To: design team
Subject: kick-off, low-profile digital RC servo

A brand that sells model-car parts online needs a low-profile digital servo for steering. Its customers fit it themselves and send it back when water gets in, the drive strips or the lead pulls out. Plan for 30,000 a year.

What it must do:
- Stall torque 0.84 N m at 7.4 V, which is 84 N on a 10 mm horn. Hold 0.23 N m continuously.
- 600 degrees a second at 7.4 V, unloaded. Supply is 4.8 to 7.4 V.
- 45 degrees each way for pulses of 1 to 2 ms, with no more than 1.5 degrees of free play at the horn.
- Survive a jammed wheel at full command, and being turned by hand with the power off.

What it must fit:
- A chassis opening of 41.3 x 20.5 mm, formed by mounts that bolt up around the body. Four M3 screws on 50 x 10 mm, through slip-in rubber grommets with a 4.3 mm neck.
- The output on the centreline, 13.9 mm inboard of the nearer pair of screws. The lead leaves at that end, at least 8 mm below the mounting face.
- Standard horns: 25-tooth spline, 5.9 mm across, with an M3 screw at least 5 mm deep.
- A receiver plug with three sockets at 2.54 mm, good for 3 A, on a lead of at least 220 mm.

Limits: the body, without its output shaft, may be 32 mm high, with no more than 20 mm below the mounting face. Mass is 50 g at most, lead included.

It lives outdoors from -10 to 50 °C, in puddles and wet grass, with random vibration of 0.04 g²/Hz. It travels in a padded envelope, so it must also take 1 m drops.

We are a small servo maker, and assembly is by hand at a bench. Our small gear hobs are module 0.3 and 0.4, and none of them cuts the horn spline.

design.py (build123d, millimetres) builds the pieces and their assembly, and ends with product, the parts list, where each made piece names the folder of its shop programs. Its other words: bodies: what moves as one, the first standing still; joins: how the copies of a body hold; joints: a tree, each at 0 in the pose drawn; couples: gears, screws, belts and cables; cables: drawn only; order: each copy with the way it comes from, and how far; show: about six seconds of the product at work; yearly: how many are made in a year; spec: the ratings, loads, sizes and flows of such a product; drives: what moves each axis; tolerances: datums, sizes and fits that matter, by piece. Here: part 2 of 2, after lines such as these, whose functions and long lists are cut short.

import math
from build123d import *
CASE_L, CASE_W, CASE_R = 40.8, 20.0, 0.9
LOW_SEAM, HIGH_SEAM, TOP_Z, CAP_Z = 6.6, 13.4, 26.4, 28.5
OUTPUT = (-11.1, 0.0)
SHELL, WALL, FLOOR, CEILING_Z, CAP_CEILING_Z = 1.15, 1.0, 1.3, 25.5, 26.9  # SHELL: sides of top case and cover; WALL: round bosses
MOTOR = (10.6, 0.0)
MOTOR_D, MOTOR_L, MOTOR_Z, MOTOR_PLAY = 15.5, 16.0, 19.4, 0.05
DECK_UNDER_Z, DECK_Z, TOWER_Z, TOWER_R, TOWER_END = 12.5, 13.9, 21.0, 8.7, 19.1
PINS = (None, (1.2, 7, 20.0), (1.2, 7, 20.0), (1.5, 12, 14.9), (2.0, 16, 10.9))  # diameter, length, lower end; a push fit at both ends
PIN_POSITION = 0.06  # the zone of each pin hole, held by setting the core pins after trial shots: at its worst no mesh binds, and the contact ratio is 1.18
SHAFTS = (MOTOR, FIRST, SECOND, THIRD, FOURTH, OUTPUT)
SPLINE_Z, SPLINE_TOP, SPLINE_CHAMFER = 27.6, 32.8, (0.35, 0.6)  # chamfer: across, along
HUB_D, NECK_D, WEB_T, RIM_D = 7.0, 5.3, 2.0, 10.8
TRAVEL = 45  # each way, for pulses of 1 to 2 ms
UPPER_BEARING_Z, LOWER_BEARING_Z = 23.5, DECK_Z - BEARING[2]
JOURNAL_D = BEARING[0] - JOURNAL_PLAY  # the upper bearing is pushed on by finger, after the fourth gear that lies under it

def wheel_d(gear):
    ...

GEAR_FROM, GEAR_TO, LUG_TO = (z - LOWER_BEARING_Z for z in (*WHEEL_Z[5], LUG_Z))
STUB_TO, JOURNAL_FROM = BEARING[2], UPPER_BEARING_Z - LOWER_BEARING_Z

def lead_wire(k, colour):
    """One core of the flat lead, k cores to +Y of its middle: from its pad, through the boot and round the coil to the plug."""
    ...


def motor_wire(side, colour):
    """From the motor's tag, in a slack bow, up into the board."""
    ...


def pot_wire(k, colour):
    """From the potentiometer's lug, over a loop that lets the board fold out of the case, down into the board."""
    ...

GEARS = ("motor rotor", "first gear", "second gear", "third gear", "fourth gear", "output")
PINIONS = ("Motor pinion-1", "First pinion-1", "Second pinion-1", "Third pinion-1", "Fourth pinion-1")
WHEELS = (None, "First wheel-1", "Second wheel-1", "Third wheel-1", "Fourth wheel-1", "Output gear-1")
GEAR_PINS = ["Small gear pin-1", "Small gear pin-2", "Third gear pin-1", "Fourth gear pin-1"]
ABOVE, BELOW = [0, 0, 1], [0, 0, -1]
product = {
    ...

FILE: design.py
    # Rails: V+, 4.8 to 7.4 V and 2.35 A at stall, from the receiver by the lead's red and brown cores to J1; 3.3 V, 10 mA, from regulator U2.
    # Motor: H-bridge Q1 to Q4 on V+ (forward, reverse, short-circuit braking, coast; no state shorts V+), by two wires from J2.
    # Potentiometer: 3.3 V, wiper and ground, by three wires from J3 to U1's converter.
    # U1's program is loaded at TP1 and is no part of this design. It closes the position loop within TRAVEL, brakes the motor before it reverses,
    # so that V+ never gives more than the stall current, and after 2 s of drive without motion falls back to the duty of the rated torque.
    # The P channels turn off slowly, so it holds DRIVE low for a dead time of 20 microseconds before it raises a SINK line.
    # Command pulse: the orange core, J1 to U1's timer. There is no holding brake and no stop button: the receiver's switch cuts V+.
    "cables": [
        lead_wire(-1, "#5a2420"), lead_wire(0, "#b5121b"), lead_wire(1, "#e8681c"),
        motor_wire(-1, "red"), motor_wire(1, "black"),
        pot_wire(-1, "black"), pot_wire(0, "white"), pot_wire(1, "red"),
    ],
    "order": [
        {"put": ["Middle case-1"]},
        {"group": "motor", "steps": [{"put": ["Motor can-1", "Motor rotor-1"]}, {"put": ["Motor pinion-1"], "from": ABOVE, "travel": 4}]},
        {"put": ["@motor"], "from": BELOW, "travel": 20},
        {"put": ["Potentiometer body-1", "Potentiometer shaft-1"], "from": BELOW, "travel": 16},  # with its three wires on
        {"put": ["Potentiometer screw-1", "Potentiometer screw-2"], "from": BELOW, "travel": 8},
        {"put": GEAR_PINS, "from": ABOVE, "travel": 12},  # a push fit; the top case shuts them in
        {"put": ["Lower bearing inner ring-1", "Lower bearing outer ring-1"], "from": ABOVE, "travel": 8},
        {"put": ["Output gear-1"], "from": ABOVE, "travel": 18},  # onto the centred potentiometer, lug toward the lead
        *[step for gear in (4, 3, 1, 2) for step in (  # teeth, pins and shaft O-ring get lithium grease with PTFE, NLGI 2
            {"group": GEARS[gear], "steps": [{"put": [PINIONS[gear]]}, {"put": [WHEELS[gear]], "from": BELOW if gear == 1 else ABOVE, "travel": 5}]},
            {"put": ["@" + GEARS[gear]], "from": ABOVE, "travel": 20})],
        {"put": ["Upper bearing inner ring-1", "Upper bearing outer ring-1"], "from": ABOVE, "travel": 12},
        {"put": ["Shaft O-ring-1"], "from": ABOVE, "travel": 9},
        {"put": ["Case gasket-1"], "from": ABOVE, "travel": 22},
        {"put": ["Top case-1"], "from": ABOVE, "travel": 22},
        {"put": ["Case gasket-2"], "from": BELOW, "travel": 7},  # from here on the servo lies bottom up
        # The boot is threaded on the plugged lead, and the lead soldered to the board, on the bench; the five inner wires are soldered with the board folded out
        {"put": ["Control board-1", "Cable boot-1", "Receiver plug-1"], "from": BELOW, "travel": 8},
        {"put": ["Bottom cover-1"], "from": BELOW, "travel": 10},
        {"put": [f"Screw O-ring-{k}" for k in (1, 2, 3, 4)], "from": BELOW, "travel": 4},
        {"put": [f"Case screw-{k}" for k in (1, 2, 3, 4)], "from": BELOW, "travel": 26},
        {"put": ["Label-1"], "from": ABOVE, "travel": 6},
    ],
    "show": [
        {"move": {"output": TRAVEL}, "seconds": 1.2},
        {"move": {"output": -TRAVEL}, "seconds": 1.8},
        {"move": {"output": TRAVEL / 2}, "seconds": 1.2},
        {"move": {"output": -TRAVEL / 2}, "seconds": 1.0},
        {"move": {"output": 0}, "seconds": 0.8},
    ],
    "tolerances": {
        "Middle case": {"datums": [[0, 0, DECK_Z], [*OUTPUT, LOWER_BEARING_Z + 1]],
                        "features": [*[{"at": [*SHAFTS[gear], PINS[gear][2] + 0.5], "position": PIN_POSITION} for gear in (1, 2, 3, 4)],
                                     {"at": [*MOTOR, MOTOR_Z + 1], "position": PIN_POSITION}]},
        "Top case": {"datums": [[0, CASE_W / 2 - SHELL / 2, HIGH_SEAM], [*OUTPUT, UPPER_BEARING_Z + 1]],
                     "features": [{"at": [*SHAFTS[gear], PINS[gear][2] + PINS[gear][1] - 0.5], "position": PIN_POSITION} for gear in (1, 2, 3, 4)]},
        "Output gear": {"datums": [[0, (RIM_D + wheel_d(5)) / 4, GEAR_FROM], [JOURNAL_D / 2, 0, STUB_TO / 2]],
                        "features": [{"at": [JOURNAL_D / 2, 0, z], "size": "js5"} for z in (STUB_TO / 2, JOURNAL_FROM + 1)]},
    },
    "spec": {"grams": 42, "volts": 7.4, "size": [None, None, SPLINE_TOP], "mates": [["Output gear-1", "M3"]],
             "use": "vehicle, outdoor", "celsius": [-10, 50], "g2_per_hz": 0.04,  # in a small car, winter and summer
             "loads": [{"joint": "output", "newton_metres": 0.84},
                       {"on": "Output gear-1", "newtons": 84, "way": [0, 1, 0], "at": [*OUTPUT, SPLINE_TOP - 2]}]},  # a horn of 10 mm at stall
}
